Home users, schools and small workshops want a compact desktop 3D printer that melts plastic filament and fits on a shared table. They print brackets, models and spare parts, often for ten hours at a time and unattended. Many also print soft, rubbery filament, which buckles if it is pushed over a long way. The printer must find the height of its print surface by itself. Finished prints must come off without tools. It must work without a computer, from a USB stick or the network, in a dry room at 15 to 30 °C.

It runs on a certified external supply that the firm already buys, so no mains voltage enters the machine. It takes 1.75 mm filament and common M6 nozzles, 12.5 mm long.

The maker is a mid-sized printer firm. It has moulding presses, filament and powder printers, a machine shop and assembly lines, and regular suppliers of castings, sheet metal, profiles, turned parts, circuit boards and motion parts.

| Target | Value |
| --- | --- |
| Printable space | 180 × 180 × 180 mm |
| Speed in plan | 200 mm/s, reached within 10 mm, with a 1 kg print |
| Speed upward | 12 mm/s |
| Temperatures | nozzle 280 °C, print surface 100 °C |
| Driven filament, feed to nozzle tip | at most 400 mm |
| Accuracy of prints | ±0.2 mm over 100 mm |
| Space swept by rigid parts | at most 370 wide, 460 deep, 430 mm high |
| Mass, without supply and spool | at most 5.5 kg |
| Supply | 24 V, 160 W |
| Volume | 30,000 a year |
| Cost | at most €230 for parts and labour; at most €200,000 for tooling |

**Design reasoning**

**What has to move, and how hard**

Reaching 200 mm/s within 10 mm takes 0.2² / (2 × 0.01) = 2 m/s². I expect about 0.8 kg for a heated, sliding bed. With a 1 kg print it needs 1.8 × 2 = 3.6 N plus friction. Forces are small; stiffness and heat will settle most sizes.

**One arm over a sliding bed**

A portal with two columns is stiffer, but needs a second set of upright guides and a second screw. The cost aim speaks for one column with an arm, so stiffness has to come from the guides.

The bed slides front to back, the arm climbs, and the head runs along the arm. Their travels are 183, 185 and 182 mm. The base is two 30 × 30 aluminium extrusions, 262 mm long, between 12 mm end plates. The pair weighs about 0.5 kg; a 3 mm steel plate of the same footprint would weigh nearly twice that.

The electronics box is 75 mm wide. Beside the column it would bring the width to about 400 mm, over the limit. It goes behind the column instead, where the bed's sweep already takes the depth.

**Where the filament drive sits**

On the head, the feed motor's 0.29 kg would load the arm's guides. With a 0.2 kg head 194 mm out, two 8 mm rods sag at most 2 × 194³ / (3 × 210,000 × 402) = 0.06 mm. The motor alone would raise that to 0.14 mm, too much of a first layer.

On the column, and upright at both ends, the tube must arch over 220 mm to the farthest head position. A half circle of that span is 346 mm. With some 97 mm inside the feed and hot end, that makes 443 mm, over the 400 allowed.

So an L-shaped arm on the Z carriage holds the extruder behind the middle of the X travel. The tube is about 260 mm long and the driven length about 357 mm. The L-arm's underside stays 16 mm above the nozzle's tip, so it passes over any print.

**Keeping the arm from swinging**

The two Z rods stand 40 mm apart and alone resist yaw. One newton sideways at the far nozzle position puts about 220 / 40 = 5.5 N on each rod. A 10 mm rod held firmly at both ends, 289 mm apart, bends 5.5 × 289³ / (192 × 210,000 × 491) = 0.007 mm. At the nozzle that becomes 0.07 mm. Ends that could tilt would make it four times as much, so both ends are pressed into reamed sockets, 32 and 20 mm deep. 8 mm rods would bend 2.4 times as far.

Two 55 mm long bearings are clamped between the halves of the Z carriage.

**Force at each axis**

- **X and Y:** 6 mm belts on 16-tooth pulleys advance 32 mm a turn. A 0.3 N m motor pulls 0.3 / 0.0051 = 59 N at standstill; I count on 30 N. The bed needs 3.6 N plus friction. An 8 mm lead screw would have to turn at 1,500 rpm for 200 mm/s, where a stepper has little torque left.
- **Z:** the arm weighs about 14 N. The same torque on an 8 mm lead screw, at 45% efficiency, lifts 106 N; I count on 55 N. On a belt pulley the arm's weight would turn the motor with 14 × 5.1 = 71 N mm when the power goes, against a detent of about 15 N mm. On the screw, even if the thread's friction is only 0.15, it is about 10 N mm, so the arm stays up.
- **Feed:** a 0.36 N m motor through 17:51 teeth gives 1.08 N m; I count on 0.5 N m. Pushing with 50 N on a 9 mm drive barrel takes 0.23 N m. A sprung roller presses the filament on the barrel with about 55 N.

**Heating from 160 W**

The supply gives 6.7 A. The bed is a circuit board whose copper track is the heater: 111 W cold and 84 W at 100 °C, as copper's resistance rises. That is 4.6 A at the start. The 40 W nozzle heater adds 1.7 A, together 6.3 A. Another 10 W in the bed would use up the supply.

A spring steel sheet with a PEI film is held on the bed by twelve magnets. It is lifted off and flexed to free the print. An inductive probe beside the nozzle finds its height. It must sense the steel from 1.4 mm, which is to be tested.

**280 °C below, a PTFE tube above**

The heat break's neck is 3.2 mm outside, 2 mm inside and 2.5 mm long. In stainless steel it leaks 0.016 × 4.9 × 230 / 2.5 = 7 W into the finned sink. In brass it would be about 50 W, more than the heater gives. The PTFE liner ends 2.5 mm above the neck, inside the cooled sink. A 40 mm fan blows through the sink, and a blower cools the print through a duct.

**Twenty-seven plastic shapes**

Moulds at about €12,000 each would cost over €300,000, beyond the tooling limit. All 27 shapes are therefore printed: 25 in PETG, and the two halves of the bed's cable cover in polycarbonate, as they sit on the heated board, which reaches 100 °C, while PETG softens at about 80 °C. This also allows thick sections, side slots for nuts, and a duct in one piece with the X carriage. In return, each piece needs a flat side to lie on, and many need bridged counterbores or sloping roofs over lying bores. Press-fit seats for rods and bearings are reamed.

The tooling money goes to simple tools: blanking for the bed's carriage and the sheet, and profiles for the heat sink and heater block. Small metal parts are turned from bar. Motors, bearings, belts, fans, probe, heater and screen are bought. The main board, made to order, reads the USB stick and connects to the network. Its network socket isn't in the model yet.

**Leads that follow three axes**

The head's leads run in an 11 mm sleeve over to the extruder, along the L-arm, and down to the box in a loop that allows for the full climb. The bed has its own 7 mm sleeve. Its leads are pressed into notches in the box's rim, so that the bed's strokes don't pull on the plugs. The X and Z motors' leads run down a slot of the column.

In an open box, a dropped screw could short a board fed with 160 W. A vented lid therefore covers it, held by two screws. It stands 14 mm above the rim to clear the leads, and its slots are 1.6 mm wide, as the thinnest nut is 1.8 mm.

**Assembly and service**

The extrusions are screwed to the front plate, and the column's foot slides on from the rear. Y rods, bed carriage and rear plate follow, then the board. The Z carriage slides onto its rods before the top bracket, with its motor and screw, closes them. Then come the X carriage, X end, hot end, L-arm, extruder, bed, display and the box's lid. Hot end, fans and extruder come off with screws. A small door shows the drive barrel.

**Check against the brief**

- **Printable space:** met; travels of 182 × 183 × 185 mm against 180 mm each way.
- **Speeds:** met on force, 3.6 N plus friction against 30 N in Y, less in X, and 14 N against 55 N in Z; lost steps to be tested.
- **Nozzle at 280 °C:** to be tested.
- **Surface at 100 °C:** to be tested. I estimate a loss of 75 W against 84 W, so the last degrees come slowly. If it falls short in a 15 °C room, the bed needs insulation underneath.
- **Driven filament:** met, about 357 mm of the 400 mm allowed; soft filament is still to be tried.
- **Accuracy:** to be tested; the arm's yaw is the weakest link.
- **Swept space:** met; 330 × 409 × 383 mm within 370 × 460 × 430 mm. The flexible leads need free room beside and behind.
- **Mass:** met, 4.8 kg estimated against 5.5 kg.
- **Supply:** to be tested; the heaters fit, but a cold start leaves only 0.4 A for everything else, so the nozzle heater must wait until the bed is warm.
- **Volume:** to be tested; it rests on printing capacity: the hours per set, times 30,000, must be worked out.
- **Cost:** not costed; parts, labour and tooling need quotes. The single column, printed pieces and circuit-board heater serve it.

Some weak spots stay open. Only friction and the motor's detent hold the arm without power, so the motor's order must name a least detent. The motors run without encoders, so stall detection in the drivers must be tried, and the power switch is the only stop. If a heater's MOSFET fails closed, nobody may be there to use it: unattended printing needs a thermal cut-out on each heater, which the model lacks.

The PETG duct lies close to the heater block; its temperature, the cable cover's, the belt holder's and that of the motor drivers under the box's lid need testing. If the duct nears 80 °C, the block needs an insulating sleeve.

design.py (build123d, millimetres) builds the pieces and their assembly, and ends with product, the parts list, where each made piece names the folder of its shop programs. Part 1 of 4:

FILE: design.py
"""Cantilever filament printer, 180 x 180 x 180, with an added arm that holds the extruder at mid travel.

The origin lies on the floor under the lead screw; +x runs along the X arm, +y to the printer's front.
"""

import functools
import math

from build123d import *


# Fits of printed pieces
M3_CLEAR, M3_HEAD, M5_CLEAR, M5_HEAD = 3.4, 6.2, 5.5, 10.5
PUSH_FIT = 0.2  # on the diameter
PRESS_FIT = 0.07  # on the diameter; these seats are reamed
ROD_FIT = 0.03  # tight on the diameter, in reamed sockets: 7 MPa round the rod, which PETG bears for good
PILOT_FIT = 0.03  # play of a motor's pilot in a reamed recess
KEY_FIT = 0.3  # play of a printed key across its slot
DRILL_POINT = 0.6  # height of a drill's cone over its radius
SET_GAP = 0.8  # under the head of a screw whose tip bears on a rod
LEAD_IN = 0.5
BRIDGE = 0.3  # two layers
SQUARE_NUT, SQUARE_NUT_HIGH = 5.5, 1.8  # DIN 562 M3
NUT_SLOT, NUT_SLOT_HIGH = SQUARE_NUT + PUSH_FIT, SQUARE_NUT_HIGH + PUSH_FIT
TAPPING_PILOT = 0.8  # of the screw's diameter
SLEEVE_GRIP = 0.4  # what a clamp squeezes a textile sleeve by

# NEMA 17 face: 42.3 square, pilot 22, four M3 on 31, shaft 5 with a flat
MOTOR_SIDE, MOTOR_PILOT, MOTOR_HOLES, SHAFT_D, SHAFT_FLAT = 42.3, 22, 31, 5, 2
MOTOR_DIAGONAL = MOTOR_HOLES / math.sqrt(2)
MOTOR_CORNERS = [(i * MOTOR_HOLES / 2, j * MOTOR_HOLES / 2) for i in (-1, 1) for j in (-1, 1)]
MOTOR_LONG, FEED_MOTOR_LONG, SHAFT_LONG = 34, 40, 20
ROTOR_D = 22

# GT2 belt, 6 wide, on 16 teeth: 32 mm a turn
BELT_PITCH, BELT_WIDE, BELT_BACK, BELT_TOOTH = 2, 6, 0.63, 0.75
PULLEY_TEETH, PULLEY_D, PULLEY_FLANGE, PULLEY_SET_SCREW = 16, 9.68, 13, -6.5
IDLER_D, IDLER_FLANGE, IDLER_WIDE = 11, 15, 9
IDLER_OFFSET = IDLER_D / 2 + BELT_TOOTH - PULLEY_D / 2  # keeps the clamped run parallel to the rods
BELT_RATIO = 360 / (PULLEY_TEETH * BELT_PITCH)

# Guides: LM8UU and LM10LUU on hardened rods; Tr8x8 lead screw
ROD_D, ROD_LONG, BUSH_D, BUSH_LONG = 8, 279, 15, 24
BUSH_GROOVE = (3.3, 4.4)  # from each end
Z_ROD_D, Z_ROD_LONG, Z_BUSH_D, Z_BUSH_LONG = 10, 341, 19, 55
SCREW_D, SCREW_LEAD, SCREW_PITCH, SCREW_LONG, SCREW_FOOT = 8, 8, 2, 338, 40
NUT_FLANGE, NUT_FLANGE_HIGH, NUT_BODY, NUT_HOLES = 24, 3.5, 10.2, 8.5

# 30 x 30 extrusion with 8 mm slots; two opposite corner holes are tapped M5 at each end
RAIL, SLOT, SLOT_LIP, RAIL_HOLE, RAIL_PORT, RAIL_CORE, RAIL_THREAD = 30, 8, 2, 11.6, 4.2, 6.8, 12
RAIL_LONG, COLUMN_LONG = 262, 289
STRIP_WALL, STRIP_GRIP, STRIP_BARB, STRIP_LEG = 0.6, 0.1, 0.25, 4.2
RAIL_TAPPED = [(-RAIL_HOLE, RAIL_HOLE), (RAIL_HOLE, -RAIL_HOLE)]

# Base
FOOT_HIGH = 4
RAIL_Z = FOOT_HIGH + RAIL / 2
RAIL_X = (44.5, 169.5)
REAR_Y = -103
FRONT_Y = REAR_Y + RAIL_LONG
PLATE_THICK, PLATE_FOOT, PLATE_TOP, PLATE_STEP, PLATE_BOSS = 12, 2, 42, 36, 46.5
PLATE_FAR, FRONT_NEAR, REAR_NEAR = 201, 21.5, 28.5
HONEYCOMB, HONEYCOMB_LINE, HONEYCOMB_DEEP = 7, 1, 0.6
BED_X, Y_ROD_OFFSET, Y_ROD_Z, Y_BELT_Z = 128, 61.5, 41, 23
Y_ROD_SOCKET = (ROD_LONG - RAIL_LONG) / 2
SOCKET_SPARE = 0.1  # in depth, at the end of a rod that is fitted last
Y_MOTOR_X, Y_MOTOR_OFF, Y_MOTOR_WALL = 114, 21.5, 6
Y_IDLER_OFF, TENSION_SCREW, TENSION_GAP, HOLDER_HALF = 11, 15.5, 1.5, 12

# Bed, about its centre
BED_Y = 1
CARRIAGE_Z, CARRIAGE_THICK = 47.5, 5
SPACER_FLATS, SPACER_LONG, SPACER_EDGE = 5.5, 6.5, 0.3
BED_THICK, SHEET_THICK, FILM_THICK = 3.2, 0.5, 0.2  # PEI on the print face; the underside is lacquered
BED_Z = CARRIAGE_Z + CARRIAGE_THICK + SPACER_LONG
SHEET_Z = BED_Z + BED_THICK
PRINT_Z = SHEET_Z + SHEET_THICK + FILM_THICK
BED_HALF, BED_PITCH, BED_SCREW_SUNK = 95, 84, 0.2  # no head lifts the sheet
BED_HOLES = [(i * BED_PITCH, j * BED_PITCH) for i in (-1, 0, 1) for j in (-1, 0, 1)]
BED_PINS = [(i * 48, -97) for i in (-1, 1)]
MAGNET_D, MAGNET_HIGH, MAGNET_BOSS, MAGNET_STEP = 10, 3, 8, 1  # the sheet pulls each magnet's step against the shoulder of its pocket
MAGNET_SUNK, MAGNET_WINDOW = 0.1, MAGNET_BOSS + 0.2  # sunk by the jig's scatter, so that none lifts the sheet
BED_PIN_D, BED_PIN_LONG, BED_PIN_DEEP = 3, 4, 2
GLUE_FIT, POCKET_EDGE, CONE_SEAT = 0.1, 0.3, 0.2  # a chamfered end goes so far into the drill's cone
POCKET_DEEP = BED_THICK - MAGNET_SUNK - MAGNET_STEP - CONE_SEAT
MAGNETS = [(i * BED_PITCH / 2, j * BED_PITCH / 2) for i in range(-2, 3) for j in range(-2, 3) if (i + j) % 2]  # between the screws
TAB_X, TAB_HALF, TAB_END, TAB_SCREW = -74, 14, -118, -103
BED_PADS = [(TAB_X + i * 6, -112) for i in (-1, 1)]
COVER_HALF, COVER_Y, COVER_HIGH = 17, (-127, -98), 4.5  # the duct's chin passes 0.7 above it
Y_BUSHES = [(Y_ROD_OFFSET, -34.5), (Y_ROD_OFFSET, 20.5), (-Y_ROD_OFFSET, 0)]
CLIP_THICK, CLIP_WIDE, CLIP_HOLE, CLIP_HALF, CLIP_BEND = 0.8, 14, 13, 18, 0.8
CLIP_GRIP = 0.2  # the legs are this much short, so that the screws draw the strap tight
CLIP_GAP = 0.3  # and this much more, left at the feet: the bearing sinks into the wider side of its punched slot
BELT_HOLDER_HALF = 13
BELT_HOLDER_HOLES = [(6, -8), (6, 8)]
CLIP_HOLES = [(x + i * CLIP_HOLE, y) for x, y in Y_BUSHES for i in (-1, 1)]

# Column and board box
COLUMN_X, COLUMN_Z, Z_ROD_X, Z_ROD_FOOT = -46, 38, 20, 6
FOOT_X, FOOT_Y = (-64, RAIL_X[0] - RAIL / 2), (-38, 20)
BOX_X, BOX_REAR, BOX_WALL = (-47.5, 27.8), -146, 2.5
BASE_SCREWS_Y = (12, -12, -28)
FLANGE_END, FLANGE_SCREW_Y = 52, -9
KEY_HIGH, KEY_SPAN = 5, (10, 14.6)  # keys in the column's slots, measured from its axis
KNOCK_OUT = 5  # a drift drives a Z rod out through this hole
TUNNEL_X, TUNNEL_Z, TUNNEL_HAUNCH, TUNNEL_BAY = (-12, 10), (5.2, 14.8), (5.6, 3.9), 4  # passes the ribbon's IDC plug, 20 x 6 with its key upward, under the base screws
RIBBON_X, RIBBON_Z, RIBBON_WAYS, RIBBON_PITCH = -2.8, 7, 12, 1.27
RIBBON_SCREWS, RIBBON_COVER_THICK = [(13, z) for z in (9, 33)], 2.5
LID_SCREWS, LID_SEAT, LID_ROOM, LID_WALL, LID_SLOT = [(-31, BOX_REAR - 4.5), (20, -33.5)], 2.5, 12.4, 2, 1.6  # the leads rise 9 above the rim; no nut falls through a slot
Y_LEAD_X = 7.5
BED_LEADS = [(-133.9, 2.4), (-130.1, 2.4), (-96.5, 1.8)]  # where each crosses the box's rim, and its diameter
LEAD_GRIP_Z = 35
SLEEVE_END = (-40, -31)
STRIP_LONG, STRIP_GAP = 137, 15
TOP_Z, TOP_HIGH, TOP_SCREW_SEAT = COLUMN_Z + COLUMN_LONG, 22, 17
BOARD_SIZE, BOARD_THICK, BOARD_AT = (69, 102), 1.6, (-9.5, -92, 10.5)
BOARD_HOLES = [(-30.5, 36.5), (23, 46.5), (-30.5, -47), (12.5, -29.5)]
POWER_X, POWER_Y, LAN_X, LAN_Y, USB_Y, MICRO_USB_Y, SWITCH_AT = 5, -46.7, 24.5, -40.4, 0, 19, (-68, 29)
BOARD_SLIDE = 2.8  # the board is lowered so far ahead of its place, then pushed back: the power socket's nose stands through the wall
POWER_BODY, POWER_NOSE, POWER_PEGS = (16.1, 13.5, 15), (13, 4), 3.5  # power DIN socket PD-30S; its pegs stand so far behind the body's face
POWER_LEGS = [*[(i * x, y, long, 90) for i in (-1, 1) for x, y, long in ((2.5, 7.15, 2.5), (7.85, 8.5, 2.9), (7.85, 0, 2.9))], (0, -2, 2.2, 0)]  # x and y from its pegs, length, turn
LEG_SLOT = 0.7
USB_SOCKET = (14, 5.8, 13.2)  # USB A, upright
MICRO_PLUG, MICRO_AXIS, PLUG_ROOM = (10.6, 8.5), 1.25, 0.4  # body of a USB 2.0 Micro-B plug, its axis over the board, and the room round it
PLUG_HIGH = 8
PLUGS = {"Z motor": (-27, 47), "X motor": (-14, 47), "Y motor": (-1, 47), "feed motor": (12, 47), "sink fan": (30.5, 44), "blower": (30.5, 34), "probe": (30.5, 24),
         "display": (29, 0), "heater": (-16, -29.5), "bed": (-16, -43), "nozzle thermistor": (-31, -31.5), "bed thermistor": (-31, -39), "switch in": (3, -30.5), "switch out": (3, -24.5)}

# Z carriage, about the lead screw at the height of the X motor's shaft
ARM_Z = 182.5
ARM_X, ARM_Y, ARM_HALF, CLAMP_GAP = (-28, 26), (-14, 27), 27.5, 0.2
X_ROD_Y, X_ROD_Z, X_ROD_START = 15, 17.5, -27
JOIN_X, JOIN_Z, ROD_SCREW_X, LEAD_NUT_NUT = 7.9, 24.5, 19, 3 - ARM_HALF
X_END_X, X_END_Y, X_END_HALF, X_IDLER_X = (235, 263), (6.5, 23.5), 25, 252
X_LOCK_X, X_LOCK_Z = 240.5, 11.2

# Added arm
REACH_Y, REACH_DEEP, REACH_END, REACH_EDGE = -94, 30, 110, 3.5
REACH_SCREW = (-22, 22)
REACH_TONGUE = (8, 32, 3)  # wide, long, high: it locates the arm in the Z carriage
TIE_X, TIE_Z, BUNDLE_Y, BUNDLE_D = 0, -8, -109, 11
TUBE_TIE_AT, TUBE_TIE_RISE = (-35, -107, -1), 30

# Extruder, about its motor's shaft: X to the door, Y to the front, Z from the motor's face
FEED_AT, FEED_TILT = (161, -88, 15), 20
FEED_PLATE, FEED_BODY, FEED_FLANGE, PILOT_DEEP = 12, 33, 41, 2.6
FEED_OUTLINE = [(-23, -20), (-19, -24), (25, -24), (30, -19), (30, 20), (16, 29), (-18, 29), (-23, 24)]
MODULE, PINION_TEETH, WHEEL_TEETH, BACKLASH = 0.5, 17, 51, 0.04
WHEEL_X = MODULE * (PINION_TEETH + WHEEL_TEETH) / 2
PINION_Z, PINION_LONG, PINION_SET_SCREW, PINION_ROOM = 2.5, 9.5, 2.7, 1
REAR_BEARING_Z, FRONT_BEARING_Z, BEARING_D, BEARING_WIDE = 2.3, 27.8, 16, 5  # 625
WHEEL_Z, BARREL_D, KNURL_Z = (7.7, 11.6), 9, (17, 23)
FILAMENT_Z, FILAMENT_ANGLE, ROLLER_D, ROLLER_PIN = 20, 60, 10, 12
FILAMENT_LINE, NIP_SHUT = 0.85, 1.1  # from the knurl to the middle of the filament, and to the roller with no filament; 1.75 filament lifts the lever half its way
OUTLET, INLET, NIP_HALF = 25, -22, 4.2  # along the filament, from the drive wheel
GUIDE_BORE, FUNNEL_MOUTH, FUNNEL_LONG = 2.3, 3.6, 4
LEVER_PIVOT, LEVER_Z, LEVER_OPEN = (13.5, 24), (12.4, 26), 3
SPRING_X, SPRING_Y, SPRING_D, SPRING_WIRE, SPRING_FREE, SPRING_COILS = -6.5, (12, 24), 6, 1, 15.5, 6  # about 55 N on the filament
FEED_SCREWS = [LEVER_PIVOT, (-15, 13.5), (-17, -14.5), (12, -20)]
FEED_EAR, DOOR_PIVOT, DOOR_FLOOR, DOOR_OPEN = (26.5, 12), (22, -17.5), 17.4, 90
WINDOW_SIDES, DOOR_FACE = (-7, 4), (31, 33.5)
CATCH_X, CATCH_Y, CATCH_Z, CATCH_NUB, CATCH_ROOT, CATCH_BEND = 22.5, 3.75, (12.5, 15.9), 0.65, 1.3, 3.3  # 2 to 3 N open the door
HOOK_AT, HOOK_Z, HOOK_SLEEVE = (20, -36), (19.4, LEVER_Z[1] + 0.4), 5.6

# Compression fitting for 4 mm tube: M5 stud, M8x1 nut, 10 across flats
FITTING_FLATS, FITTING_STUD, FITTING_HEX, FITTING_TOP, FITTING_SEAT = 10, 7, 3.5, 11, 6
CAP_Z, CAP_LONG, CAP_THREAD, CAP_SEAT = 5.5, 12, 7, 9.55
TUBE_D, TUBE_BORE, FILAMENT_BORE = 4, 2, 2

# Head, about the nozzle's x at the height of the X motor's shaft
HEAD_X, NOZZLE_Y, NOZZLE_Z = 66.5, 35, -43.5
SLED_FRONT, SLED_HALF_HIGH, SLED_WALL = 24, 27, (-8, -5)
SINK_HALF, SINK_FRONT, SINK_Z, SINK_CORNER = 10, 49.5, (-23.5, 16.5), 9
SINK_SCREW_X, SINK_SET_SCREWS = (-1.5, 6.5), (-20, -13.5, -7)
RUN_SLOT = (3.4, 8.7)  # the belt's free run passes through the carriage here
WEDGE_HIGH, WEDGE_ANGLE, WEDGE_GRIP = 2.8, 10, 0.04  # a rib of the sink's profile wedges into that slot's mouth
BREAK_D, BREAK_Z, BREAK_THREAD, BREAK_NECK, BREAK_NECK_LONG, LINER_Z = 6, (-31, -4), 5, 3.2, 2.5, -21
BLOCK_HALF, BLOCK_Y, BLOCK_Z, BLOCK_STEP = 8, (26.5, 51.5), (-38, -26), (39.5, -29)
HEATER_Y, HEATER_D, SENSOR_Y, SENSOR_D, SENSOR_SCREW_X, BLOCK_SCREW_Y, BLOCK_SLIT = 42, 6, 29.5, 3, 4, 48, 1
NOZZLE_BORE, NOZZLE_CONE, NOZZLE_HEX, NOZZLE_FLATS, NOZZLE_LONG = 0.4, 2, 3, 7, 12.5  # V6 nozzle, M6
FAN_X, FAN_SIDE, FAN_THICK, FAN_HOLES, FAN_AT = 15, 40, 10, 32, (44.5, -3.5)
FAN_SCREW_Y = FAN_AT[0] - FAN_HOLES / 2
FAN_SCREW_Z = (FAN_AT[1] - FAN_HOLES / 2, FAN_AT[1] + FAN_HOLES / 2)
BLOWER_AT, BLOWER_R, BLOWER_THICK, BLOWER_EAR, BLOWER_MOUTH = (-26, -3.5), 24.5, 15, (17, 22), -29.5
DUCT_FLOOR, DUCT_FRONT, DUCT_WALL, DUCT_CHIN = -37.5, 21, 1.5, -39
DUCT_BRANCH, JET_ANGLE, JET_HIGH = (26, 12), 25, 3  # the jet falls at this angle, under the heater block to the tip
PROBE_AT, PROBE_D, PROBE_Z, PROBE_CLAMP = (30.5, 38), 8, (-42.3, -8), (47.5, -28)
PROBE_CAP, LEAD_WAY = (7, 5), (52.5, 58)
BUNDLE_AT, CLIP_SCREW_AT, CLIP_LUG = (24, 33), (12, 20.5), (32, 35)

# Display, about its tilting screw: X across, Y up its face, Z out of it
DISPLAY_AT, DISPLAY_TILT, DISPLAY_RANGE = (21.2, 147, 27), 15, (-5, 30)
CASE_WIDE, CASE_Y, CASE_Z, CASE_WALL, CASE_EAR, CASE_EAR_THICK = 60, (-20, 88), (9, 24), 2, 8.5, 4.7
STOP_R, STOP_ANGLE, STOP_D, STOP_LONG, STOP_OUT = 18, 5, 4, 10, 3  # a steel pin in the front plate ends the tilt
WINDOW, WINDOW_Y, KNOB_Y, RESET_AT, RESET_PUSHER = (43.5, 58), 46, -4, (14.5, -1), 4
RESET_ROOT, RESET_THICK, RESET_GAP, RESET_SWITCH = 8, 1.05, 0.5, 5
PANEL_SIZE, PANEL_Y, PANEL_Z = (50, 102), 34, 13.9
PANEL_PLUG, SCREEN_SOCKET = (-8, -22), (16, -30)
PANEL_HOLES = [(i * 21.5, j * 47) for i in (-1, 1) for j in (-1, 1)]
KNOB_D, KNOB_HIGH, KNOB_SPOKE, KNOB_SOCKET, KNOB_SHAFT = 22, 9, 18, 7, 6

# Travel, from end to end: 182 in X, 183 in Y, 185 in Z
X_RANGE = (ARM_X[1] + BUSH_LONG / 2 - HEAD_X, ARM_X[1] + BUSH_LONG / 2 - HEAD_X + 182)
Y_RANGE = (REAR_Y + BUSH_LONG / 2 - Y_BUSHES[0][1] - BED_Y, FRONT_Y - BUSH_LONG / 2 - Y_BUSHES[1][1] - BED_Y)
Z_LOW = PRINT_Z - ARM_Z - NOZZLE_Z
Z_STOP = 8
Z_RANGE = (Z_LOW, TOP_Z - Z_STOP - ARM_HALF - ARM_Z)

ADD, CUT, KEEP = Mode.ADD, Mode.SUBTRACT, Mode.INTERSECT
PX, NX, PY, NY, PZ, NZ = (1, 0, 0), (-1, 0, 0), (0, 1, 0), (0, -1, 0), (0, 0, 1), (0, 0, -1)
UP, DOWN = (Align.CENTER, Align.CENTER, Align.MIN), (Align.CENTER, Align.CENTER, Align.MAX)


# ---------------------------------------------------------------- places


def at(origin, z_dir=PZ, x_dir=None):
    return Location(Plane(origin, x_dir=x_dir or (PY if abs(z_dir[0]) > 0.9 else PX), z_dir=z_dir))


def polar(radius, angle):
    return radius * math.cos(math.radians(angle)), radius * math.sin(math.radians(angle))


def by_filament(along, aside=0):
    """A point of the extruder: along the filament from the drive wheel, and aside toward the roller."""
    (ax, ay), (bx, by) = polar(along, FILAMENT_ANGLE), polar(aside + BARREL_D / 2 + FILAMENT_LINE, FILAMENT_ANGLE + 90)
    return WHEEL_X + ax + bx, ay + by


FILAMENT_WAY = (*polar(1, FILAMENT_ANGLE), 0)
ROLLER_ASIDE = NIP_SHUT - FILAMENT_LINE + ROLLER_D / 2
ROLLER_AT = by_filament(0, ROLLER_ASIDE)
BLOCK_MID = (BLOCK_Z[0] + BLOCK_STEP[1]) / 2

BASE = Location()
FRONT, REAR = Pos(0, FRONT_Y, 0), Pos(0, REAR_Y, 0)
BED = Pos(BED_X, BED_Y, 0)
TOP = Pos(0, 0, TOP_Z)
BOARD = Pos(*BOARD_AT)
ARM = Pos(0, 0, ARM_Z)
HEAD = Pos(HEAD_X, 0, ARM_Z)
FEED_ON_ARM = at(FEED_AT, NX, (0, *polar(1, 90 + FEED_TILT)))
FEED = ARM * FEED_ON_ARM
DISPLAY = at(DISPLAY_AT, (0, *polar(1, DISPLAY_TILT)), NX)
PANEL = DISPLAY * Pos(CASE_WIDE / 2, PANEL_Y, PANEL_Z)
ENCODER = DISPLAY * Pos(CASE_WIDE / 2, KNOB_Y, PANEL_Z + BOARD_THICK)

# A motor's +z is its shaft, its +x the side where the leads leave
Y_MOTOR = REAR * at((Y_MOTOR_X, Y_MOTOR_OFF, Y_BELT_Z), PX, PY)
X_MOTOR = ARM * at((0, ARM_Y[1], 0), NY, (-1, 0, -1))
Z_MOTOR = TOP * at((0, 0, TOP_HIGH), NZ, (-1, -1, 0))
FEED_MOTOR = FEED * Rot(0, 0, -45)
Y_PULLEY = Y_MOTOR * Pos(0, 0, BED_X - Y_MOTOR_X)
X_PULLEY = X_MOTOR * Pos(0, 0, ARM_Y[1] - X_ROD_Y)
Y_IDLER = FRONT * at((BED_X, -Y_IDLER_OFF, Y_BELT_Z - IDLER_OFFSET), PX)
X_IDLER = ARM * at((X_IDLER_X, X_ROD_Y, IDLER_OFFSET), PY)
FAN = HEAD * at((FAN_X, *FAN_AT), PX, PY)
BLOWER = HEAD * at((SLED_WALL[1], *BLOWER_AT), PX, PY)
FITTINGS = [FEED * at((*by_filament(OUTLET), FILAMENT_Z), FILAMENT_WAY, PZ), HEAD * at((0, NOZZLE_Y, SINK_Z[1]), PZ, PY)]
TUBE_TIE = ARM * Pos(TUBE_TIE_AT) * Rot(0, TUBE_TIE_RISE, 0) * Rot(-90, 0, 0)  # x along the sleeve, y toward the inlet tube
BLOWER_SCREW = (BLOWER_AT[0] + BLOWER_EAR[0], BLOWER_AT[1] + BLOWER_EAR[1])
RAIL_ENDS = [(x + dx, RAIL_Z + dz) for x in RAIL_X for dx, dz in RAIL_TAPPED]
COLUMN_ENDS = [(COLUMN_X + dx, dy) for dx, dy in RAIL_TAPPED]
ON_BOARD = [(BOARD_AT[0] + x, BOARD_AT[1] + y) for x, y in BOARD_HOLES]
STOP_AT = [a + b for a, b in zip(DISPLAY_AT[1:], polar(STOP_R, STOP_ANGLE))]
SQUARE = "DIN 562 M3 square nut"

# Sockets of the guide rods: piece: (rod, how deep it goes in, the way out, mouths)
Y_ROD_ENDS = [(BED_X + i * Y_ROD_OFFSET, 0, Y_ROD_Z) for i in (-1, 1)]
ROD_SOCKETS = {
    "Front plate": (ROD_D, Y_ROD_SOCKET, NY, Y_ROD_ENDS),
    "Rear plate": (ROD_D, Y_ROD_SOCKET + SOCKET_SPARE, PY, Y_ROD_ENDS),
    "Z bottom": (Z_ROD_D, COLUMN_Z - Z_ROD_FOOT, PZ, [(i * Z_ROD_X, 0, COLUMN_Z) for i in (-1, 1)]),
    "Z top": (Z_ROD_D, Z_ROD_FOOT + Z_ROD_LONG - TOP_Z + SOCKET_SPARE, NZ, [(i * Z_ROD_X, 0, 0) for i in (-1, 1)]),
}

# Screws and nuts: name: (standard, frame, body, places). A screw comes from its place's +z, a square nut from its +x.
# Axles and the tilting screw have lock nuts; the set screws of pulleys and pinion go in with threadlocker.
HARDWARE = {
    "Front plate screw": ("ISO7380 M5x20", FRONT, "frame", [at((x, PLATE_THICK, z), PY) for x, z in RAIL_ENDS]),
    "Rear plate screw": ("ISO7380 M5x20", REAR, "frame", [at((x, -PLATE_THICK, z), NY) for x, z in RAIL_ENDS]),
    "Y motor screw": ("ISO4762 M3x10", REAR, "frame", [at((Y_MOTOR_X + Y_MOTOR_WALL, Y_MOTOR_OFF + y, Y_BELT_Z + z), PX) for y, z in MOTOR_CORNERS]),
    "Y pulley set screw": ("ISO4026 M3x4", Y_PULLEY, "Y rotor", [at((SHAFT_FLAT + 4, 0, PULLEY_SET_SCREW), PX), at((0, SHAFT_D / 2 + 4, PULLEY_SET_SCREW), PY)]),
    "Y tension screw": ("ISO4762 M3x20", FRONT, "frame", [at((BED_X, PLATE_THICK - 3, Y_BELT_Z + i * TENSION_SCREW), PY) for i in (-1, 1)]),
    "Y tension nut": (SQUARE, FRONT, "frame", [at((BED_X, -6.5, Y_BELT_Z + i * TENSION_SCREW), NY, (0, 0, i)) for i in (-1, 1)]),
    "Y idler axle": ("ISO4762 M3x20", FRONT, "frame", [at((BED_X + 8.5, -Y_IDLER_OFF, Y_BELT_Z - IDLER_OFFSET), PX)]),
    "Y idler nut": ("ISO10511 M3", FRONT, "frame", [at((BED_X - 7, -Y_IDLER_OFF, Y_BELT_Z - IDLER_OFFSET), NX)]),
    "Spacer screw": ("ISO4762 M3x8", BED, "bed", [at((x, y, CARRIAGE_Z), NZ) for x, y in BED_HOLES]),
    "Bed screw": ("ISO10642 M3x6", BED, "bed", [at((x, y, SHEET_Z - BED_SCREW_SUNK)) for x, y in BED_HOLES]),
    "Clip screw": ("ISO4762 M3x10", BED, "bed", [at((x, y, CARRIAGE_Z + CARRIAGE_THICK)) for x, y in CLIP_HOLES]),
    "Clip nut": ("ISO10511 M3", BED, "bed", [at((x, y, CARRIAGE_Z - CLIP_GAP - CLIP_THICK), NZ, PY) for x, y in CLIP_HOLES]),
    "Belt holder screw": ("ISO4762 M3x12", BED, "bed", [at((x, y, CARRIAGE_Z + CARRIAGE_THICK)) for x, y in BELT_HOLDER_HOLES]),
    "Belt holder nut": (SQUARE, BED, "bed", [at((x, y, CARRIAGE_Z - 4), NZ, PX) for x, y in BELT_HOLDER_HOLES]),
    "Bed cover screw": ("ISO4762 M3x10", BED, "bed", [at((TAB_X, TAB_SCREW, SHEET_Z + COVER_HIGH - 3))]),
    "Bed cover nut": ("ISO4032 M3", BED, "bed", [at((TAB_X, TAB_SCREW, BED_Z - 3), NZ)]),
    "Column foot screw": ("ISO7380 M5x20", BASE, "frame", [at((x, y, COLUMN_Z - PLATE_THICK), NZ) for x, y in COLUMN_ENDS]),
    "Column top screw": ("ISO7380 M5x25", TOP, "frame", [at((x, y, TOP_SCREW_SEAT)) for x, y in COLUMN_ENDS]),
    "Base screw": ("ISO4762 M3x12", BASE, "frame", [at((FOOT_X[1] - 5.5, y, RAIL_Z), NX) for y in BASE_SCREWS_Y]),
    "Flange screw": ("ISO4762 M3x12", BASE, "frame", [at((RAIL_X[0], FLANGE_SCREW_Y, COLUMN_Z))]),
    "Slot nut": ("M3 slot nut for 8 mm slots", BASE, "frame", [*[at((FOOT_X[1] + SLOT_LIP, y, RAIL_Z), PX, NY) for y in BASE_SCREWS_Y],
                                                               at((RAIL_X[0], FLANGE_SCREW_Y, FOOT_HIGH + RAIL - SLOT_LIP), NZ, NY)]),
    "Board screw": ("ISO4762 M3x8", BASE, "frame", [at((x, y, BOARD_AT[2] + BOARD_THICK)) for x, y in ON_BOARD]),
    "Board nut": ("ISO4032 M3", BASE, "frame", [at((x, y, BOARD_AT[2] - 2.5), NZ) for x, y in ON_BOARD]),
    "Cable cover screw": ("ISO4762 M3x12", BASE, "frame", [at((-14, -21, COLUMN_Z + 4))]),
    "Cable cover nut": (SQUARE, BASE, "frame", [at((-14, -21, COLUMN_Z - 4), NZ, NY)]),
    "Ribbon cover screw": ("TAPPING 2.9x9.5", BASE, "frame", [at((x, FOOT_Y[1] + RIBBON_COVER_THICK, z), PY) for x, z in RIBBON_SCREWS]),
    "Box lid screw": ("TAPPING 2.9x9.5", BASE, "frame", [at((x, y, COLUMN_Z + LID_SEAT)) for x, y in LID_SCREWS]),
    "Z motor screw": ("ISO4762 M3x10", TOP, "frame", [at((0, i * MOTOR_DIAGONAL, TOP_HIGH - 6), NZ) for i in (-1, 1)]),
    "X motor screw": ("ISO4762 M3x10", ARM, "arm", [at((i * MOTOR_DIAGONAL, ARM_Y[1] - 6, 0), NY) for i in (-1, 1)]),
    "X pulley set screw": ("ISO4026 M3x4", X_PULLEY, "X rotor", [at((SHAFT_FLAT + 4, 0, PULLEY_SET_SCREW), PX), at((0, SHAFT_D / 2 + 4, PULLEY_SET_SCREW), PY)]),
    "Carriage screw": ("ISO4762 M3x30", ARM, "arm", [at((-JOIN_X, -7, j * JOIN_Z), NY) for j in (-1, 1)]),
    "Carriage nut": (SQUARE, ARM, "arm", [at((i * JOIN_X, 20.5, j * JOIN_Z), PY, (0, 0, j)) for i in (-1, 1) for j in (-1, 1)]),
    "Rod screw": ("ISO4762 M3x6", ARM, "arm", [at((i * ROD_SCREW_X, X_ROD_Y + ROD_D / 2 + 6, j * X_ROD_Z), PY) for i in (-1, 1) for j in (-1, 1)]),
    "Rod nut": (SQUARE, ARM, "arm", [at((i * ROD_SCREW_X, 22, j * X_ROD_Z), NY, (0, 0, j)) for i in (-1, 1) for j in (-1, 1)]),
    "Lead nut screw": ("ISO4762 M3x10", ARM, "arm", [at((0, i * NUT_HOLES, -ARM_HALF - NUT_FLANGE_HIGH), NZ) for i in (-1, 1)]),
    "Lead nut nut": (SQUARE, ARM, "arm", [at((0, i * NUT_HOLES, LEAD_NUT_NUT), PZ, (0, -i, 0)) for i in (-1, 1)]),
    "Long arm screw": ("ISO4762 M3x70", ARM, "arm", [at((JOIN_X, -47, j * JOIN_Z), NY) for j in (-1, 1)]),
    "Short arm screw": ("ISO4762 M3x35", ARM, "arm", [at((REACH_SCREW[0], -45, j * REACH_SCREW[1]), NY) for j in (-1, 1)]),
    "Arm nut": (SQUARE, ARM, "arm", [at((REACH_SCREW[0], -12.2, j * REACH_SCREW[1]), PY, (0, 0, j)) for j in (-1, 1)]),
    "X tension screw": ("ISO4762 M3x8", ARM, "arm", [at((X_ROD_START + ROD_LONG + 8, X_ROD_Y, j * X_ROD_Z), PX) for j in (-1, 1)]),
    "X tension nut": (SQUARE, ARM, "arm", [at((X_ROD_START + ROD_LONG + 2.5, X_ROD_Y, j * X_ROD_Z), PX, (0, 0, j)) for j in (-1, 1)]),
    "X lock screw": ("ISO4762 M3x12", ARM, "arm", [at((X_LOCK_X, X_END_Y[1] - 3.5, j * X_LOCK_Z), PY) for j in (-1, 1)]),
    "X lock nut": (SQUARE, ARM, "arm", [at((X_LOCK_X, X_END_Y[0] + 3.7, j * X_LOCK_Z), NY, NX) for j in (-1, 1)]),
    "X idler axle": ("ISO4762 M3x20", ARM, "arm", [at((X_IDLER_X, X_END_Y[1], IDLER_OFFSET), PY)]),
    "X idler nut": ("ISO10511 M3", ARM, "arm", [at((X_IDLER_X, X_END_Y[0] + 2, IDLER_OFFSET), NY)]),
    "Sink screw": ("ISO4762 M3x20", HEAD, "head", [at((x, SLED_FRONT - 15, 0), NY) for x in SINK_SCREW_X]),
    "Sink set screw": ("ISO4026 M3x6", HEAD, "head", [at((-BREAK_D / 2 - 6, NOZZLE_Y, z), NX) for z in SINK_SET_SCREWS]),
    "Heater screw": ("ISO7380 M3x8", HEAD, "head", [at((0, BLOCK_SCREW_Y, BLOCK_Z[0]), NZ)]),
    "Thermistor set screw": ("ISO4026 M3x3", HEAD, "head", [at((SENSOR_SCREW_X, SENSOR_Y, BLOCK_MID - SENSOR_D / 2 - 3), NZ)]),
    "Fan screw": ("ISO4762 M3x25", HEAD, "head", [at((FAN_X + FAN_THICK + 4, FAN_SCREW_Y, z), PX) for z in FAN_SCREW_Z]),
    "Probe holder screw": ("TAPPING 3.9x13", HEAD, "head", [at((FAN_X + FAN_THICK + 4, FAN_SCREW_Y + FAN_HOLES, FAN_SCREW_Z[0]), PX)]),
    "Cable clip screw": ("ISO4762 M3x10", HEAD, "head", [at((CLIP_SCREW_AT[0], CLIP_LUG[1], CLIP_SCREW_AT[1]), PY)]),
    "Cable clip nut": (SQUARE, HEAD, "head", [at((CLIP_SCREW_AT[0], CLIP_LUG[0] - 3, CLIP_SCREW_AT[1]), NY, PZ)]),
    "Probe screw": ("ISO4762 M3x12", HEAD, "head", [at((PROBE_AT[0] + 3.5, *PROBE_CLAMP), PX)]),
    "Probe nut": ("ISO10511 M3", HEAD, "head", [at((PROBE_AT[0] - 4, *PROBE_CLAMP), NX)]),
    "Blower screw": ("ISO4762 M3x20", HEAD, "head", [at((SLED_WALL[1] + BLOWER_THICK, *BLOWER_SCREW), PX)]),
    "Blower nut": ("ISO4032 M3", HEAD, "head", [at((SLED_WALL[0] + 1, *BLOWER_SCREW), NX, PZ)]),
    "Feed motor screw": ("ISO4762 M3x12", FEED, "arm", [at((0, i * MOTOR_DIAGONAL, 8)) for i in (-1, 1)]),
    "Pinion set screw": ("ISO4026 M3x3", FEED, "feed rotor", [at((-SHAFT_FLAT - 3, 0, PINION_Z + PINION_SET_SCREW), NX)]),
    "Feed body screw": ("ISO4762 M3x25", FEED, "arm", [at((x, y, FEED_BODY - 4)) for x, y in FEED_SCREWS]),
    "Feed body nut": ("ISO10511 M3", FEED, "arm", [at((x, y, 8.5), NZ) for x, y in FEED_SCREWS]),
    "Feed mount screw": ("ISO4762 M3x40", FEED, "arm", [at((x, y, 0), NZ) for x, y in (FEED_EAR, DOOR_PIVOT)]),
    "Feed mount nut": (SQUARE, FEED, "arm", [at((x, y, FEED_BODY + 4), PZ, PX) for x, y in (FEED_EAR, DOOR_PIVOT)]),
    "Idler screw": ("ISO4762 M3x30", FEED, "arm", [at((SPRING_X, SPRING_Y[1], FILAMENT_Z), PY)]),
    "Idler nut": (SQUARE, FEED, "arm", [at((SPRING_X, -1, FILAMENT_Z), NY, NZ)]),
    "Fitting nut": ("ISO4035 M5", FEED, "arm", [at((*by_filament(OUTLET - 2.8), FILAMENT_Z), tuple(-v for v in FILAMENT_WAY), NZ)]),
    "Tilt screw": ("ISO4762 M3x12", BASE, "frame", [at((DISPLAY_AT[0] - CASE_EAR_THICK, *DISPLAY_AT[1:]), NX)]),
    "Tilt nut": ("ISO10511 M3", FRONT, "frame", [at((FRONT_NEAR + 3, DISPLAY_AT[1] - FRONT_Y, DISPLAY_AT[2]), PX)]),
    "Display screw": ("TAPPING 2.6x8", PANEL, "display", [at((x, y, 0), NZ) for x, y in PANEL_HOLES]),
}


# ---------------------------------------------------------------- features, made in the open BuildPart


def across(axis, position):
    """The sketch plane across an axis: (y, z) across x, (x, z) across y, (x, y) across z."""
    return {"x": Plane.YZ.offset(position), "y": Plane.XZ.offset(-position), "z": Plane.XY.offset(position)}[axis]


def pull(sketch, axis, span, mode=ADD):
    extrude(sketch, amount=span[1] - span[0], dir={"x": PX, "y": PY, "z": PZ}[axis], mode=mode)


def block(x, y, z, mode=ADD):
    """A box between limits on each axis."""
    with Locations((sum(x) / 2, sum(y) / 2, sum(z) / 2)):
        Box(abs(x[1] - x[0]), abs(y[1] - y[0]), abs(z[1] - z[0]), mode=mode)


def prism(axis, points, span, mode=ADD, corner=0):
    """A polygon extruded along an axis."""
    with BuildSketch(across(axis, span[0])) as outline:
        Polygon(*points, align=None)
        if corner:
            fillet(outline.vertices(), corner)
    pull(outline.sketch, axis, span, mode)


def rounds(axis, centres, d, span, mode=ADD):
    """Bosses or holes along an axis."""
    with BuildSketch(across(axis, span[0])) as circles:
        with Locations(*centres):
            Circle(d / 2)
    pull(circles.sketch, axis, span, mode)


def turned(profile, mode=ADD):
    """A profile of (radius, z), revolved about z."""
    with BuildSketch(Plane.XZ) as half:
        Polygon(*profile, align=None)
    revolve(half.sketch, Axis.Z, mode=mode)


def hexagon(flats, span, mode=ADD):
    with BuildSketch(across("z", span[0])) as section:
        RegularPolygon(flats / 2, 6, major_radius=False)
    pull(section.sketch, "z", span, mode)


def seat(mouth, outward, d, deep):
    """A bore with a lead-in at its mouth."""
    with Locations(at(mouth, outward)):
        Cylinder(d / 2, deep, align=DOWN, mode=CUT)
        Cone(d / 2, d / 2 + LEAD_IN, LEAD_IN, align=DOWN, mode=CUT)


def drilled(mouth, outward, d, deep, lead_in=LEAD_IN):
    """A countersunk hole that ends in the drill's cone."""
    with Locations(at(mouth, outward)):
        Cylinder(d / 2, deep, align=DOWN, mode=CUT)
        if lead_in:
            Cone(d / 2, d / 2 + lead_in, lead_in, align=DOWN, mode=CUT)
        with Locations((0, 0, -deep)):
            Cone(0, d / 2, DRILL_POINT * d / 2, align=DOWN, mode=CUT)


def rod_sockets(name):
    """Reamed sockets, tight on their rods. A rod's chamfer stops on the drill's cone."""
    rod, deep, outward, mouths = ROD_SOCKETS[name]
    for mouth in mouths:
        drilled(mouth, outward, rod - ROD_FIT, deep - LEAD_IN * DRILL_POINT)


def column_keys(z, side):
    """Three keys that locate an end of the column by its slots; the fourth slot holds the leads."""
    half = (SLOT - KEY_FIT) / 2
    flank = [(half, 0), (half, KEY_HIGH - 1), (half - LEAD_IN, KEY_HIGH)]
    key = [(u, z + side * v) for u, v in flank + [(-u, v) for u, v in reversed(flank)]]
    for i in (-1, 1):
        prism("x", key, sorted(COLUMN_X + i * r for r in KEY_SPAN))
    prism("y", [(COLUMN_X + u, v) for u, v in key], KEY_SPAN)


def arm_tongue(mode=ADD):
    """The added arm's tongue, or its pocket in the Z carriage. Its ends slope, to be printed upright."""
    wide, long, high = REACH_TONGUE
    wide, long, high, lead = (wide, long, high, LEAD_IN) if mode == ADD else (wide + KEY_FIT, long + PUSH_FIT, high + 0.3, 0)
    sections = []
    for y, width in ((0, wide), (high - LEAD_IN, wide), (high, wide - 2 * lead)):
        with BuildSketch(across("y", ARM_Y[0] + y)) as section:
            Rectangle(width, long - 2 * y)
        sections.append(section.sketch)
    loft(sections, ruled=True, mode=mode)


def screw_holes(name, head=0, past=1.0, d=M3_CLEAR, head_d=M3_HEAD, gap=0):
    """Clearance for these screws, and a counterbore of that depth above their heads' seats, with a gap below them."""
    standard, _, _, places = HARDWARE[name]
    with Locations(*places):
        Cylinder(d / 2, float(standard.split("x")[1]) + past, align=DOWN, mode=CUT)
        if head:
            with Locations((0, 0, -gap)):
                Cylinder(head_d / 2, head + gap, align=UP, mode=CUT)


def nut_slots(name, reach, flats=SQUARE_NUT, high=SQUARE_NUT_HIGH, behind=SQUARE_NUT / 2):
    """Slots through which these nuts slide to their places."""
    with Locations(*[place * Pos(-behind - PUSH_FIT / 2, 0, 0) for place in HARDWARE[name][3]]):
        Box(reach + behind, flats + PUSH_FIT, high + PUSH_FIT, align=(Align.MIN, Align.CENTER, Align.MIN), mode=CUT)


def nut_pockets(name, deep):
    for place in HARDWARE[name][3]:
        with BuildSketch(Plane(place)) as pocket:
            RegularPolygon(NUT_SLOT / 2, 6, major_radius=False)
        extrude(pocket.sketch, amount=deep, mode=CUT)


def bridges(name, span, roof=0, d=M3_CLEAR, turn=0):
    """Two steps in the roof of each pocket, so that the hole's rim is printed on straight bridges. The roof lies so far above or below the seat."""
    with Locations(*[place * at((0, 0, roof), PZ if roof > 0 else NZ) * Rot(0, 0, turn) for place in HARDWARE[name][3]]):
        Box(d, span, BRIDGE, align=UP, mode=CUT)
        Box(d, d, 2 * BRIDGE, align=UP, mode=CUT)


def teardrops(places, up, d, deep):
    """A roof at 45 degrees over bores that lie in the printer."""
    r, top = d / 2, d / 2 + BRIDGE
    for place in places:
        with BuildSketch(Plane(place.position, x_dir=up, z_dir=Plane(place).z_dir)) as roof:
            Polygon((0, 0), polar(r, -45), (top, top - r * math.sqrt(2)), (top, r * math.sqrt(2) - top), polar(r, 45), align=None)
        extrude(roof.sketch, amount=deep, mode=CUT)


def cut_corners(x, y, corner):
    """A rectangle with its corners cut off."""
    (x0, x1), (y0, y1), c = x, y, corner
    return [(x0 + c, y0), (x1 - c, y0), (x1, y0 + c), (x1, y1 - c), (x1 - c, y1), (x0 + c, y1), (x0, y1 - c), (x0, y0 + c)]


def gable(half, high, corner):
    """A window whose upper corners rise at 45 degrees, so that the printer has only a short bridge to lay."""
    return [(-half, 0), (half, 0), (half, high), (half - corner, high + corner), (corner - half, high + corner), (-half, high)]


def both(half):
    return -half, half


def belt_groove(half, side):
    """Outline of a groove that takes the belt's toothed run, on that side of the pulley's centre."""
    root, back, tip = (side * r for r in (PULLEY_D / 2 - 0.05, PULLEY_D / 2 + BELT_BACK + 0.1, PULLEY_D / 2 - BELT_TOOTH - 0.1))
    teeth = [p for s in range(1 - half, half, BELT_PITCH) for p in ((s - 0.65, root), (s - 0.45, tip), (s + 0.45, tip), (s + 0.65, root))]
    return [(-half - 1, root), *teeth, (half + 1, root), (half + 1, back), (-half - 1, back)]


# ---------------------------------------------------------------- base


def rail_slot():
    """One slot of the extrusion, opening toward +y."""
    face, lip = RAIL / 2, RAIL / 2 - SLOT_LIP
    half = [(SLOT / 2 + 0.4, face), (SLOT / 2, face - 0.4), (SLOT / 2, lip), (8, lip), (8, 9.7), (4.3, 6)]
    return half + [(-x, y) for x, y in reversed(half)]


@functools.cache
def rail_section():
    with BuildSketch() as section:
        RectangleRounded(RAIL, RAIL, 2)
        with PolarLocations(0, 4):
            Polygon(*reversed(rail_slot()), align=None, mode=CUT)
        Circle(RAIL_CORE / 2, mode=CUT)
        with GridLocations(2 * RAIL_HOLE, 2 * RAIL_HOLE, 2, 2):
            Circle(RAIL_PORT / 2, mode=CUT)
    return section.sketch


def make_extrusion(length):
    with BuildPart() as rail:
        extrude(rail_section(), amount=length)
        for span in ((0, RAIL_THREAD), (length - RAIL_THREAD, length)):
            rounds("z", RAIL_TAPPED, 5, span, CUT)
    return rail.part


def make_base_extrusion():
    return make_extrusion(RAIL_LONG)


def make_column():
    return make_extrusion(COLUMN_LONG)


def make_shaft(d, length):
    with BuildPart() as rod:
        Cylinder(d / 2, length, align=UP)
        chamfer(rod.edges().filter_by(GeomType.CIRCLE), LEAD_IN)
    return rod.part


def make_guide_rod():
    return make_shaft(ROD_D, ROD_LONG)


def make_z_rod():
    return make_shaft(Z_ROD_D, Z_ROD_LONG)


def plate_outline(near):
    """An end plate seen along y, with a horn over each rod."""
    inner, outer = BED_X - Y_ROD_OFFSET, BED_X + Y_ROD_OFFSET
    return [(near, PLATE_FOOT), (PLATE_FAR - 17, PLATE_FOOT), (PLATE_FAR, 17), (PLATE_FAR, 38), (outer + 6, PLATE_BOSS), (outer - 4.5, PLATE_BOSS),
            (outer - 8, PLATE_TOP), (inner + 9, PLATE_TOP), (inner + 5.5, PLATE_BOSS), (inner - 5, PLATE_BOSS), (inner - 11.5, PLATE_STEP),
            (near + 2, PLATE_STEP), (near, PLATE_STEP - 2)]


def end_plate(near, side):
    """What both plates share; y = 0 is the face that meets the extrusions."""
    prism("y", plate_outline(near), sorted((0, side * PLATE_THICK)))
    rod_sockets("Front plate" if side > 0 else "Rear plate")


def make_front_plate():
    pivot = (DISPLAY_AT[1] - FRONT_Y, DISPLAY_AT[2])
    ear = (FRONT_NEAR, FOOT_X[1] - 0.3)
    with BuildPart() as plate:
        end_plate(FRONT_NEAR, 1)
        for i in (-1, 1):  # guides of the idler holder
            cheek = [(HOLDER_HALF + 0.3, 0), (HOLDER_HALF + 0.3, -9), (19, -9), (23, -5), (23, 0)]
            prism("z", [(BED_X + i * x, y) for x, y in cheek], (PLATE_FOOT, PLATE_TOP - 2))
        block(ear, (pivot[0], 0), (pivot[1] - 7, pivot[1] + 7))  # ear for the display
        rounds("x", [pivot], 14, ear)
        seat((FRONT_NEAR, STOP_AT[0] - FRONT_Y, STOP_AT[1]), NX, STOP_D + PUSH_FIT / 2, STOP_LONG - STOP_OUT)
        rounds("x", [pivot], M3_CLEAR, ear, CUT)
        nut_pockets("Tilt nut", 6)
        screw_holes("Front plate screw", past=-8, d=M5_CLEAR)
        screw_holes("Y tension screw", head=4)
        bridges("Y tension screw", M3_HEAD)
    return plate.part


def make_rear_plate():
    wall = (Y_MOTOR_X, Y_MOTOR_X + Y_MOTOR_WALL)
    column = HONEYCOMB * math.sqrt(3) / 2
    cells = [(REAR_NEAR + i * column, PLATE_FOOT + (j + i % 2 / 2) * HONEYCOMB) for i in range(30) for j in range(7)]
    with BuildPart() as plate:
        end_plate(REAR_NEAR, -1)
        notch = [(-13, 1), (-9, -3), (-3, -3), (-3, -4.5), (5, -4.5), (5, -3), (12, -3), (16, 1)]
        prism("y", [(BED_X + 2 + x, PLATE_TOP + z) for x, z in notch], (-PLATE_THICK, 0), CUT)
        prism("x", [(0, PLATE_FOOT), (39, PLATE_FOOT), (43, 6), (43, 40), (39, 44), (6, 44), (0, 38)], wall)  # motor bracket
        prism("z", [(wall[1], 0), (wall[1] + 12, 0), (wall[1], 20)], (PLATE_FOOT, PLATE_FOOT + 2))  # its rib
        seat((Y_MOTOR_X, Y_MOTOR_OFF, Y_BELT_Z), NX, MOTOR_PILOT + 2 * PUSH_FIT, Y_MOTOR_WALL)
        screw_holes("Y motor screw")
        screw_holes("Rear plate screw", past=-8, d=M5_CLEAR)
        with BuildSketch(across("y", -PLATE_THICK)) as honeycomb:
            Polygon(*plate_outline(REAR_NEAR), align=None)
            offset(amount=-1.2, kind=Kind.INTERSECTION)
            with Locations((BED_X + 3, PLATE_TOP)):
                Rectangle(32, 12, mode=CUT)
            with Locations(*cells):
                RegularPolygon((HONEYCOMB - HONEYCOMB_LINE) / 2, 6, major_radius=False, mode=CUT)
            with Locations(*RAIL_ENDS):
                Circle(M5_HEAD / 2, mode=CUT)
        pull(max(honeycomb.sketch.faces(), key=lambda f: f.area), "y", (0, HONEYCOMB_DEEP), CUT)
    return plate.part


def make_y_idler_holder():
    axle, y = Y_BELT_Z - IDLER_OFFSET, (-Y_IDLER_OFF - 6, -TENSION_GAP)
    with BuildPart() as holder:
        prism("z", cut_corners((BED_X - HOLDER_HALF, BED_X + HOLDER_HALF), y, 2), (PLATE_FOOT + 1, PLATE_TOP))
        chamfer(holder.edges().group_by(Axis.Z)[-1], 1)
        block((BED_X - IDLER_WIDE / 2 - 0.1, BED_X + IDLER_WIDE / 2 + 0.1), (y[0], y[1] - 1.2), (axle - 9, axle + 9), CUT)
        screw_holes("Y idler axle", head=5)
        nut_pockets("Y idler nut", 6)
        screw_holes("Y tension screw", past=3)
        nut_slots("Y tension nut", 8)
        bridges("Y tension nut", NUT_SLOT, NUT_SLOT_HIGH)
    return holder.part


# ---------------------------------------------------------------- bed


def carriage_outline():
    edge = BED_PITCH + 5
    quarter = [(edge, 8), (81, 16), (81, 58), (edge, 78), (edge, edge), (78, edge), (48, 64), (32, 64), (9, edge)]
    half = quarter + [(-x, y) for x, y in reversed(quarter)]
    return half + [(-x, -y) for x, y in half]

def carriage_windows():
    return [[(i * x, j * y) for x, y in ((16, 14), (40, 14), (40, 52), (26, 52), (16, 62))] for i in (-1, 1) for j in (-1, 1)]


BUSH_SLOT = (7.5, BUSH_LONG + 0.3)  # the bearing lies on its two long edges
CARRIAGE_CORNER = 3


def make_y_carriage():
    with BuildPart() as carriage:
        prism("z", carriage_outline(), (0, CARRIAGE_THICK), corner=CARRIAGE_CORNER)
        for window in carriage_windows():
            prism("z", window, (0, CARRIAGE_THICK), CUT, corner=CARRIAGE_CORNER)
        with Locations(*Y_BUSHES):
            Box(*BUSH_SLOT, CARRIAGE_THICK, align=UP, mode=CUT)
        rounds("z", BED_HOLES + CLIP_HOLES + BELT_HOLDER_HOLES, M3_CLEAR, (0, CARRIAGE_THICK), CUT)
    return carriage.part


def make_bearing_clip():
    """A strap round the bearing, about the bearing's axis."""
    inner, outer, top = BUSH_D / 2, BUSH_D / 2 + CLIP_THICK, CARRIAGE_Z - Y_ROD_Z - CLIP_GRIP - CLIP_GAP
    with BuildPart() as clip:
        with BuildSketch(Plane.XZ) as section:
            with BuildLine():
                FilletPolyline((inner, 0), (inner, top), (CLIP_HALF, top), radius=CLIP_BEND + CLIP_THICK)
                Line((CLIP_HALF, top), (CLIP_HALF, top - CLIP_THICK))
                FilletPolyline((CLIP_HALF, top - CLIP_THICK), (outer, top - CLIP_THICK), (outer, 0), radius=CLIP_BEND)
                RadiusArc((outer, 0), (0, -outer), outer)
                Line((0, -outer), (0, -inner))
                RadiusArc((0, -inner), (inner, 0), -inner)
            make_face()
            mirror(about=Plane.YZ)
        extrude(amount=CLIP_WIDE / 2, both=True)
        rounds("z", [(i * CLIP_HOLE, 0) for i in (-1, 1)], M3_CLEAR, (0, top), CUT)
    return clip.part


def spacer_profile():
    """A hexagon with its corners broken, M3 right through."""
    face, corner = SPACER_FLATS / 2 - 0.05, SPACER_FLATS / math.sqrt(3) + 0.05
    return [(3 / 2, 0), (face, 0), (corner, SPACER_EDGE), (corner, SPACER_LONG - SPACER_EDGE), (face, SPACER_LONG), (3 / 2, SPACER_LONG)]


def make_bed_spacer():
    with BuildPart() as spacer:
        turned(spacer_profile())
        hexagon(SPACER_FLATS, (0, SPACER_LONG), KEEP)
    return spacer.part


def make_belt_holder():
    with BuildPart() as holder:
        prism("x", [(-BELT_HOLDER_HALF, CARRIAGE_Z), (-BELT_HOLDER_HALF, 27), (3 - BELT_HOLDER_HALF, 24), (BELT_HOLDER_HALF - 3, 24),
                    (BELT_HOLDER_HALF, 27), (BELT_HOLDER_HALF, CARRIAGE_Z)][::-1], (-4, 12))
        prism("x", [(y, Y_BELT_Z + z) for y, z in belt_groove(BELT_HOLDER_HALF, 1)], (-4, BELT_WIDE / 2 + 0.1), CUT)
        block((-4, 3.4), both(3.4), (CARRIAGE_Z - 3.6, CARRIAGE_Z), CUT)  # room for the middle spacer's screw
        screw_holes("Belt holder screw")
        nut_slots("Belt holder nut", 8)
    return holder.part


def bed_outline():
    return [(-BED_HALF, -BED_HALF), (TAB_X - TAB_HALF, -BED_HALF), (TAB_X - TAB_HALF, TAB_END), (TAB_X + TAB_HALF, TAB_END), (TAB_X + TAB_HALF, -101),
            (54, -101), (60, -BED_HALF), (BED_HALF, -BED_HALF), (BED_HALF, BED_HALF - 2), (-BED_HALF, BED_HALF - 2)]


BED_CORNER, BED_SINK = 1.5, 6.8 + 2 * BED_SCREW_SUNK


def make_heated_bed():
    with BuildPart() as bed:
        prism("z", bed_outline(), (0, BED_THICK), corner=BED_CORNER)
        with Locations(*[(x, y, BED_THICK) for x, y in BED_HOLES]):
            CounterSinkHole(3.2 / 2, BED_SINK / 2, counter_sink_angle=90)
        rounds("z", [(TAB_X, TAB_SCREW)], 3.2, (0, BED_THICK), CUT)
        for x, y in BED_PINS:
            drilled((x, y, BED_THICK), PZ, BED_PIN_D + GLUE_FIT, BED_PIN_DEEP, 0)
        rounds("z", BED_PADS, 1.75, (0, BED_THICK), CUT)
        rounds("z", MAGNETS, MAGNET_WINDOW, (0, BED_THICK), CUT)
        for x, y in MAGNETS:
            drilled((x, y, 0), NZ, MAGNET_D + GLUE_FIT, POCKET_DEEP, POCKET_EDGE)
    return bed.part


def sheet_outline():
    """Two ears at the front to lift it by; the tongue at the rear lies between the bed's pins."""
    tongue = BED_PINS[1][0] - 1.7
    half = [(tongue - 4, -101), (tongue, -97), (tongue, -BED_HALF), (BED_HALF, -BED_HALF), (BED_HALF, 99), (72, 99), (64, 93)]
    return half + [(-x, y) for x, y in reversed(half)]


def make_sheet(thick):
    with BuildPart() as sheet:
        with BuildSketch() as outline:
            Polygon(*sheet_outline(), align=None)
            fillet([v for v in outline.vertices() if abs(v.X) > 60], 4)
            fillet([v for v in outline.vertices() if abs(v.X) < 60], 1)
        extrude(amount=thick)
    return sheet.part


def make_print_sheet():
    return make_sheet(SHEET_THICK)


def make_pei_film():
    return make_sheet(FILM_THICK)


BED_CABLE_D, BED_CABLE_Z = 7, BED_Z + BED_THICK / 2


def cover_outline(inset=0):
    left, right, (rear, front) = TAB_X - COVER_HALF + inset, TAB_X + COVER_HALF - inset, COVER_Y
    return [(left + 6, rear + inset), (right - 6, rear + inset), (right, rear + 8), (right, front - 3), (right - 3, front - inset), (left + 3, front - inset), (left, front - 3), (left, rear + 8)]


def bed_cover_room():
    """The bed's tab, the soldered leads and the sleeve, between the cover's halves."""
    block((TAB_X - TAB_HALF - 0.2, TAB_X + TAB_HALF + 0.2), (TAB_END - 0.2, 0), (BED_Z, SHEET_Z), CUT)
    block((TAB_X + TAB_HALF, 0), (-102.8, 0), (BED_Z, SHEET_Z), CUT)
    block((TAB_X - 9, TAB_X + 9), (TAB_END - 4, TAB_SCREW - 4), (BED_Z - 3, SHEET_Z + 3), CUT)
    rounds("y", [(TAB_X, BED_CABLE_Z)], BED_CABLE_D - SLEEVE_GRIP, (COVER_Y[0], TAB_END), CUT)
    screw_holes("Bed cover screw", head=4)


def make_bed_cover_top():
    with BuildPart() as cover:
        prism("z", cover_outline(), (BED_CABLE_Z, SHEET_Z + COVER_HIGH))
        chamfer(cover.edges().group_by(Axis.Z)[-1], 1.5)
        bed_cover_room()
        bridges("Bed cover screw", M3_HEAD)
    return cover.part


def make_bed_cover_bottom():
    with BuildPart() as cover:
        prism("z", cover_outline(), (BED_Z - 5.5, BED_CABLE_Z))
        bed_cover_room()
        block((TAB_X + 5, TAB_X + 8), (TAB_SCREW - 5, COVER_Y[1]), (BED_Z - 2.5, BED_Z), CUT)  # way for the thermistor's lead
        nut_pockets("Bed cover nut", 3)
        bridges("Bed cover nut", NUT_SLOT)
    return cover.part
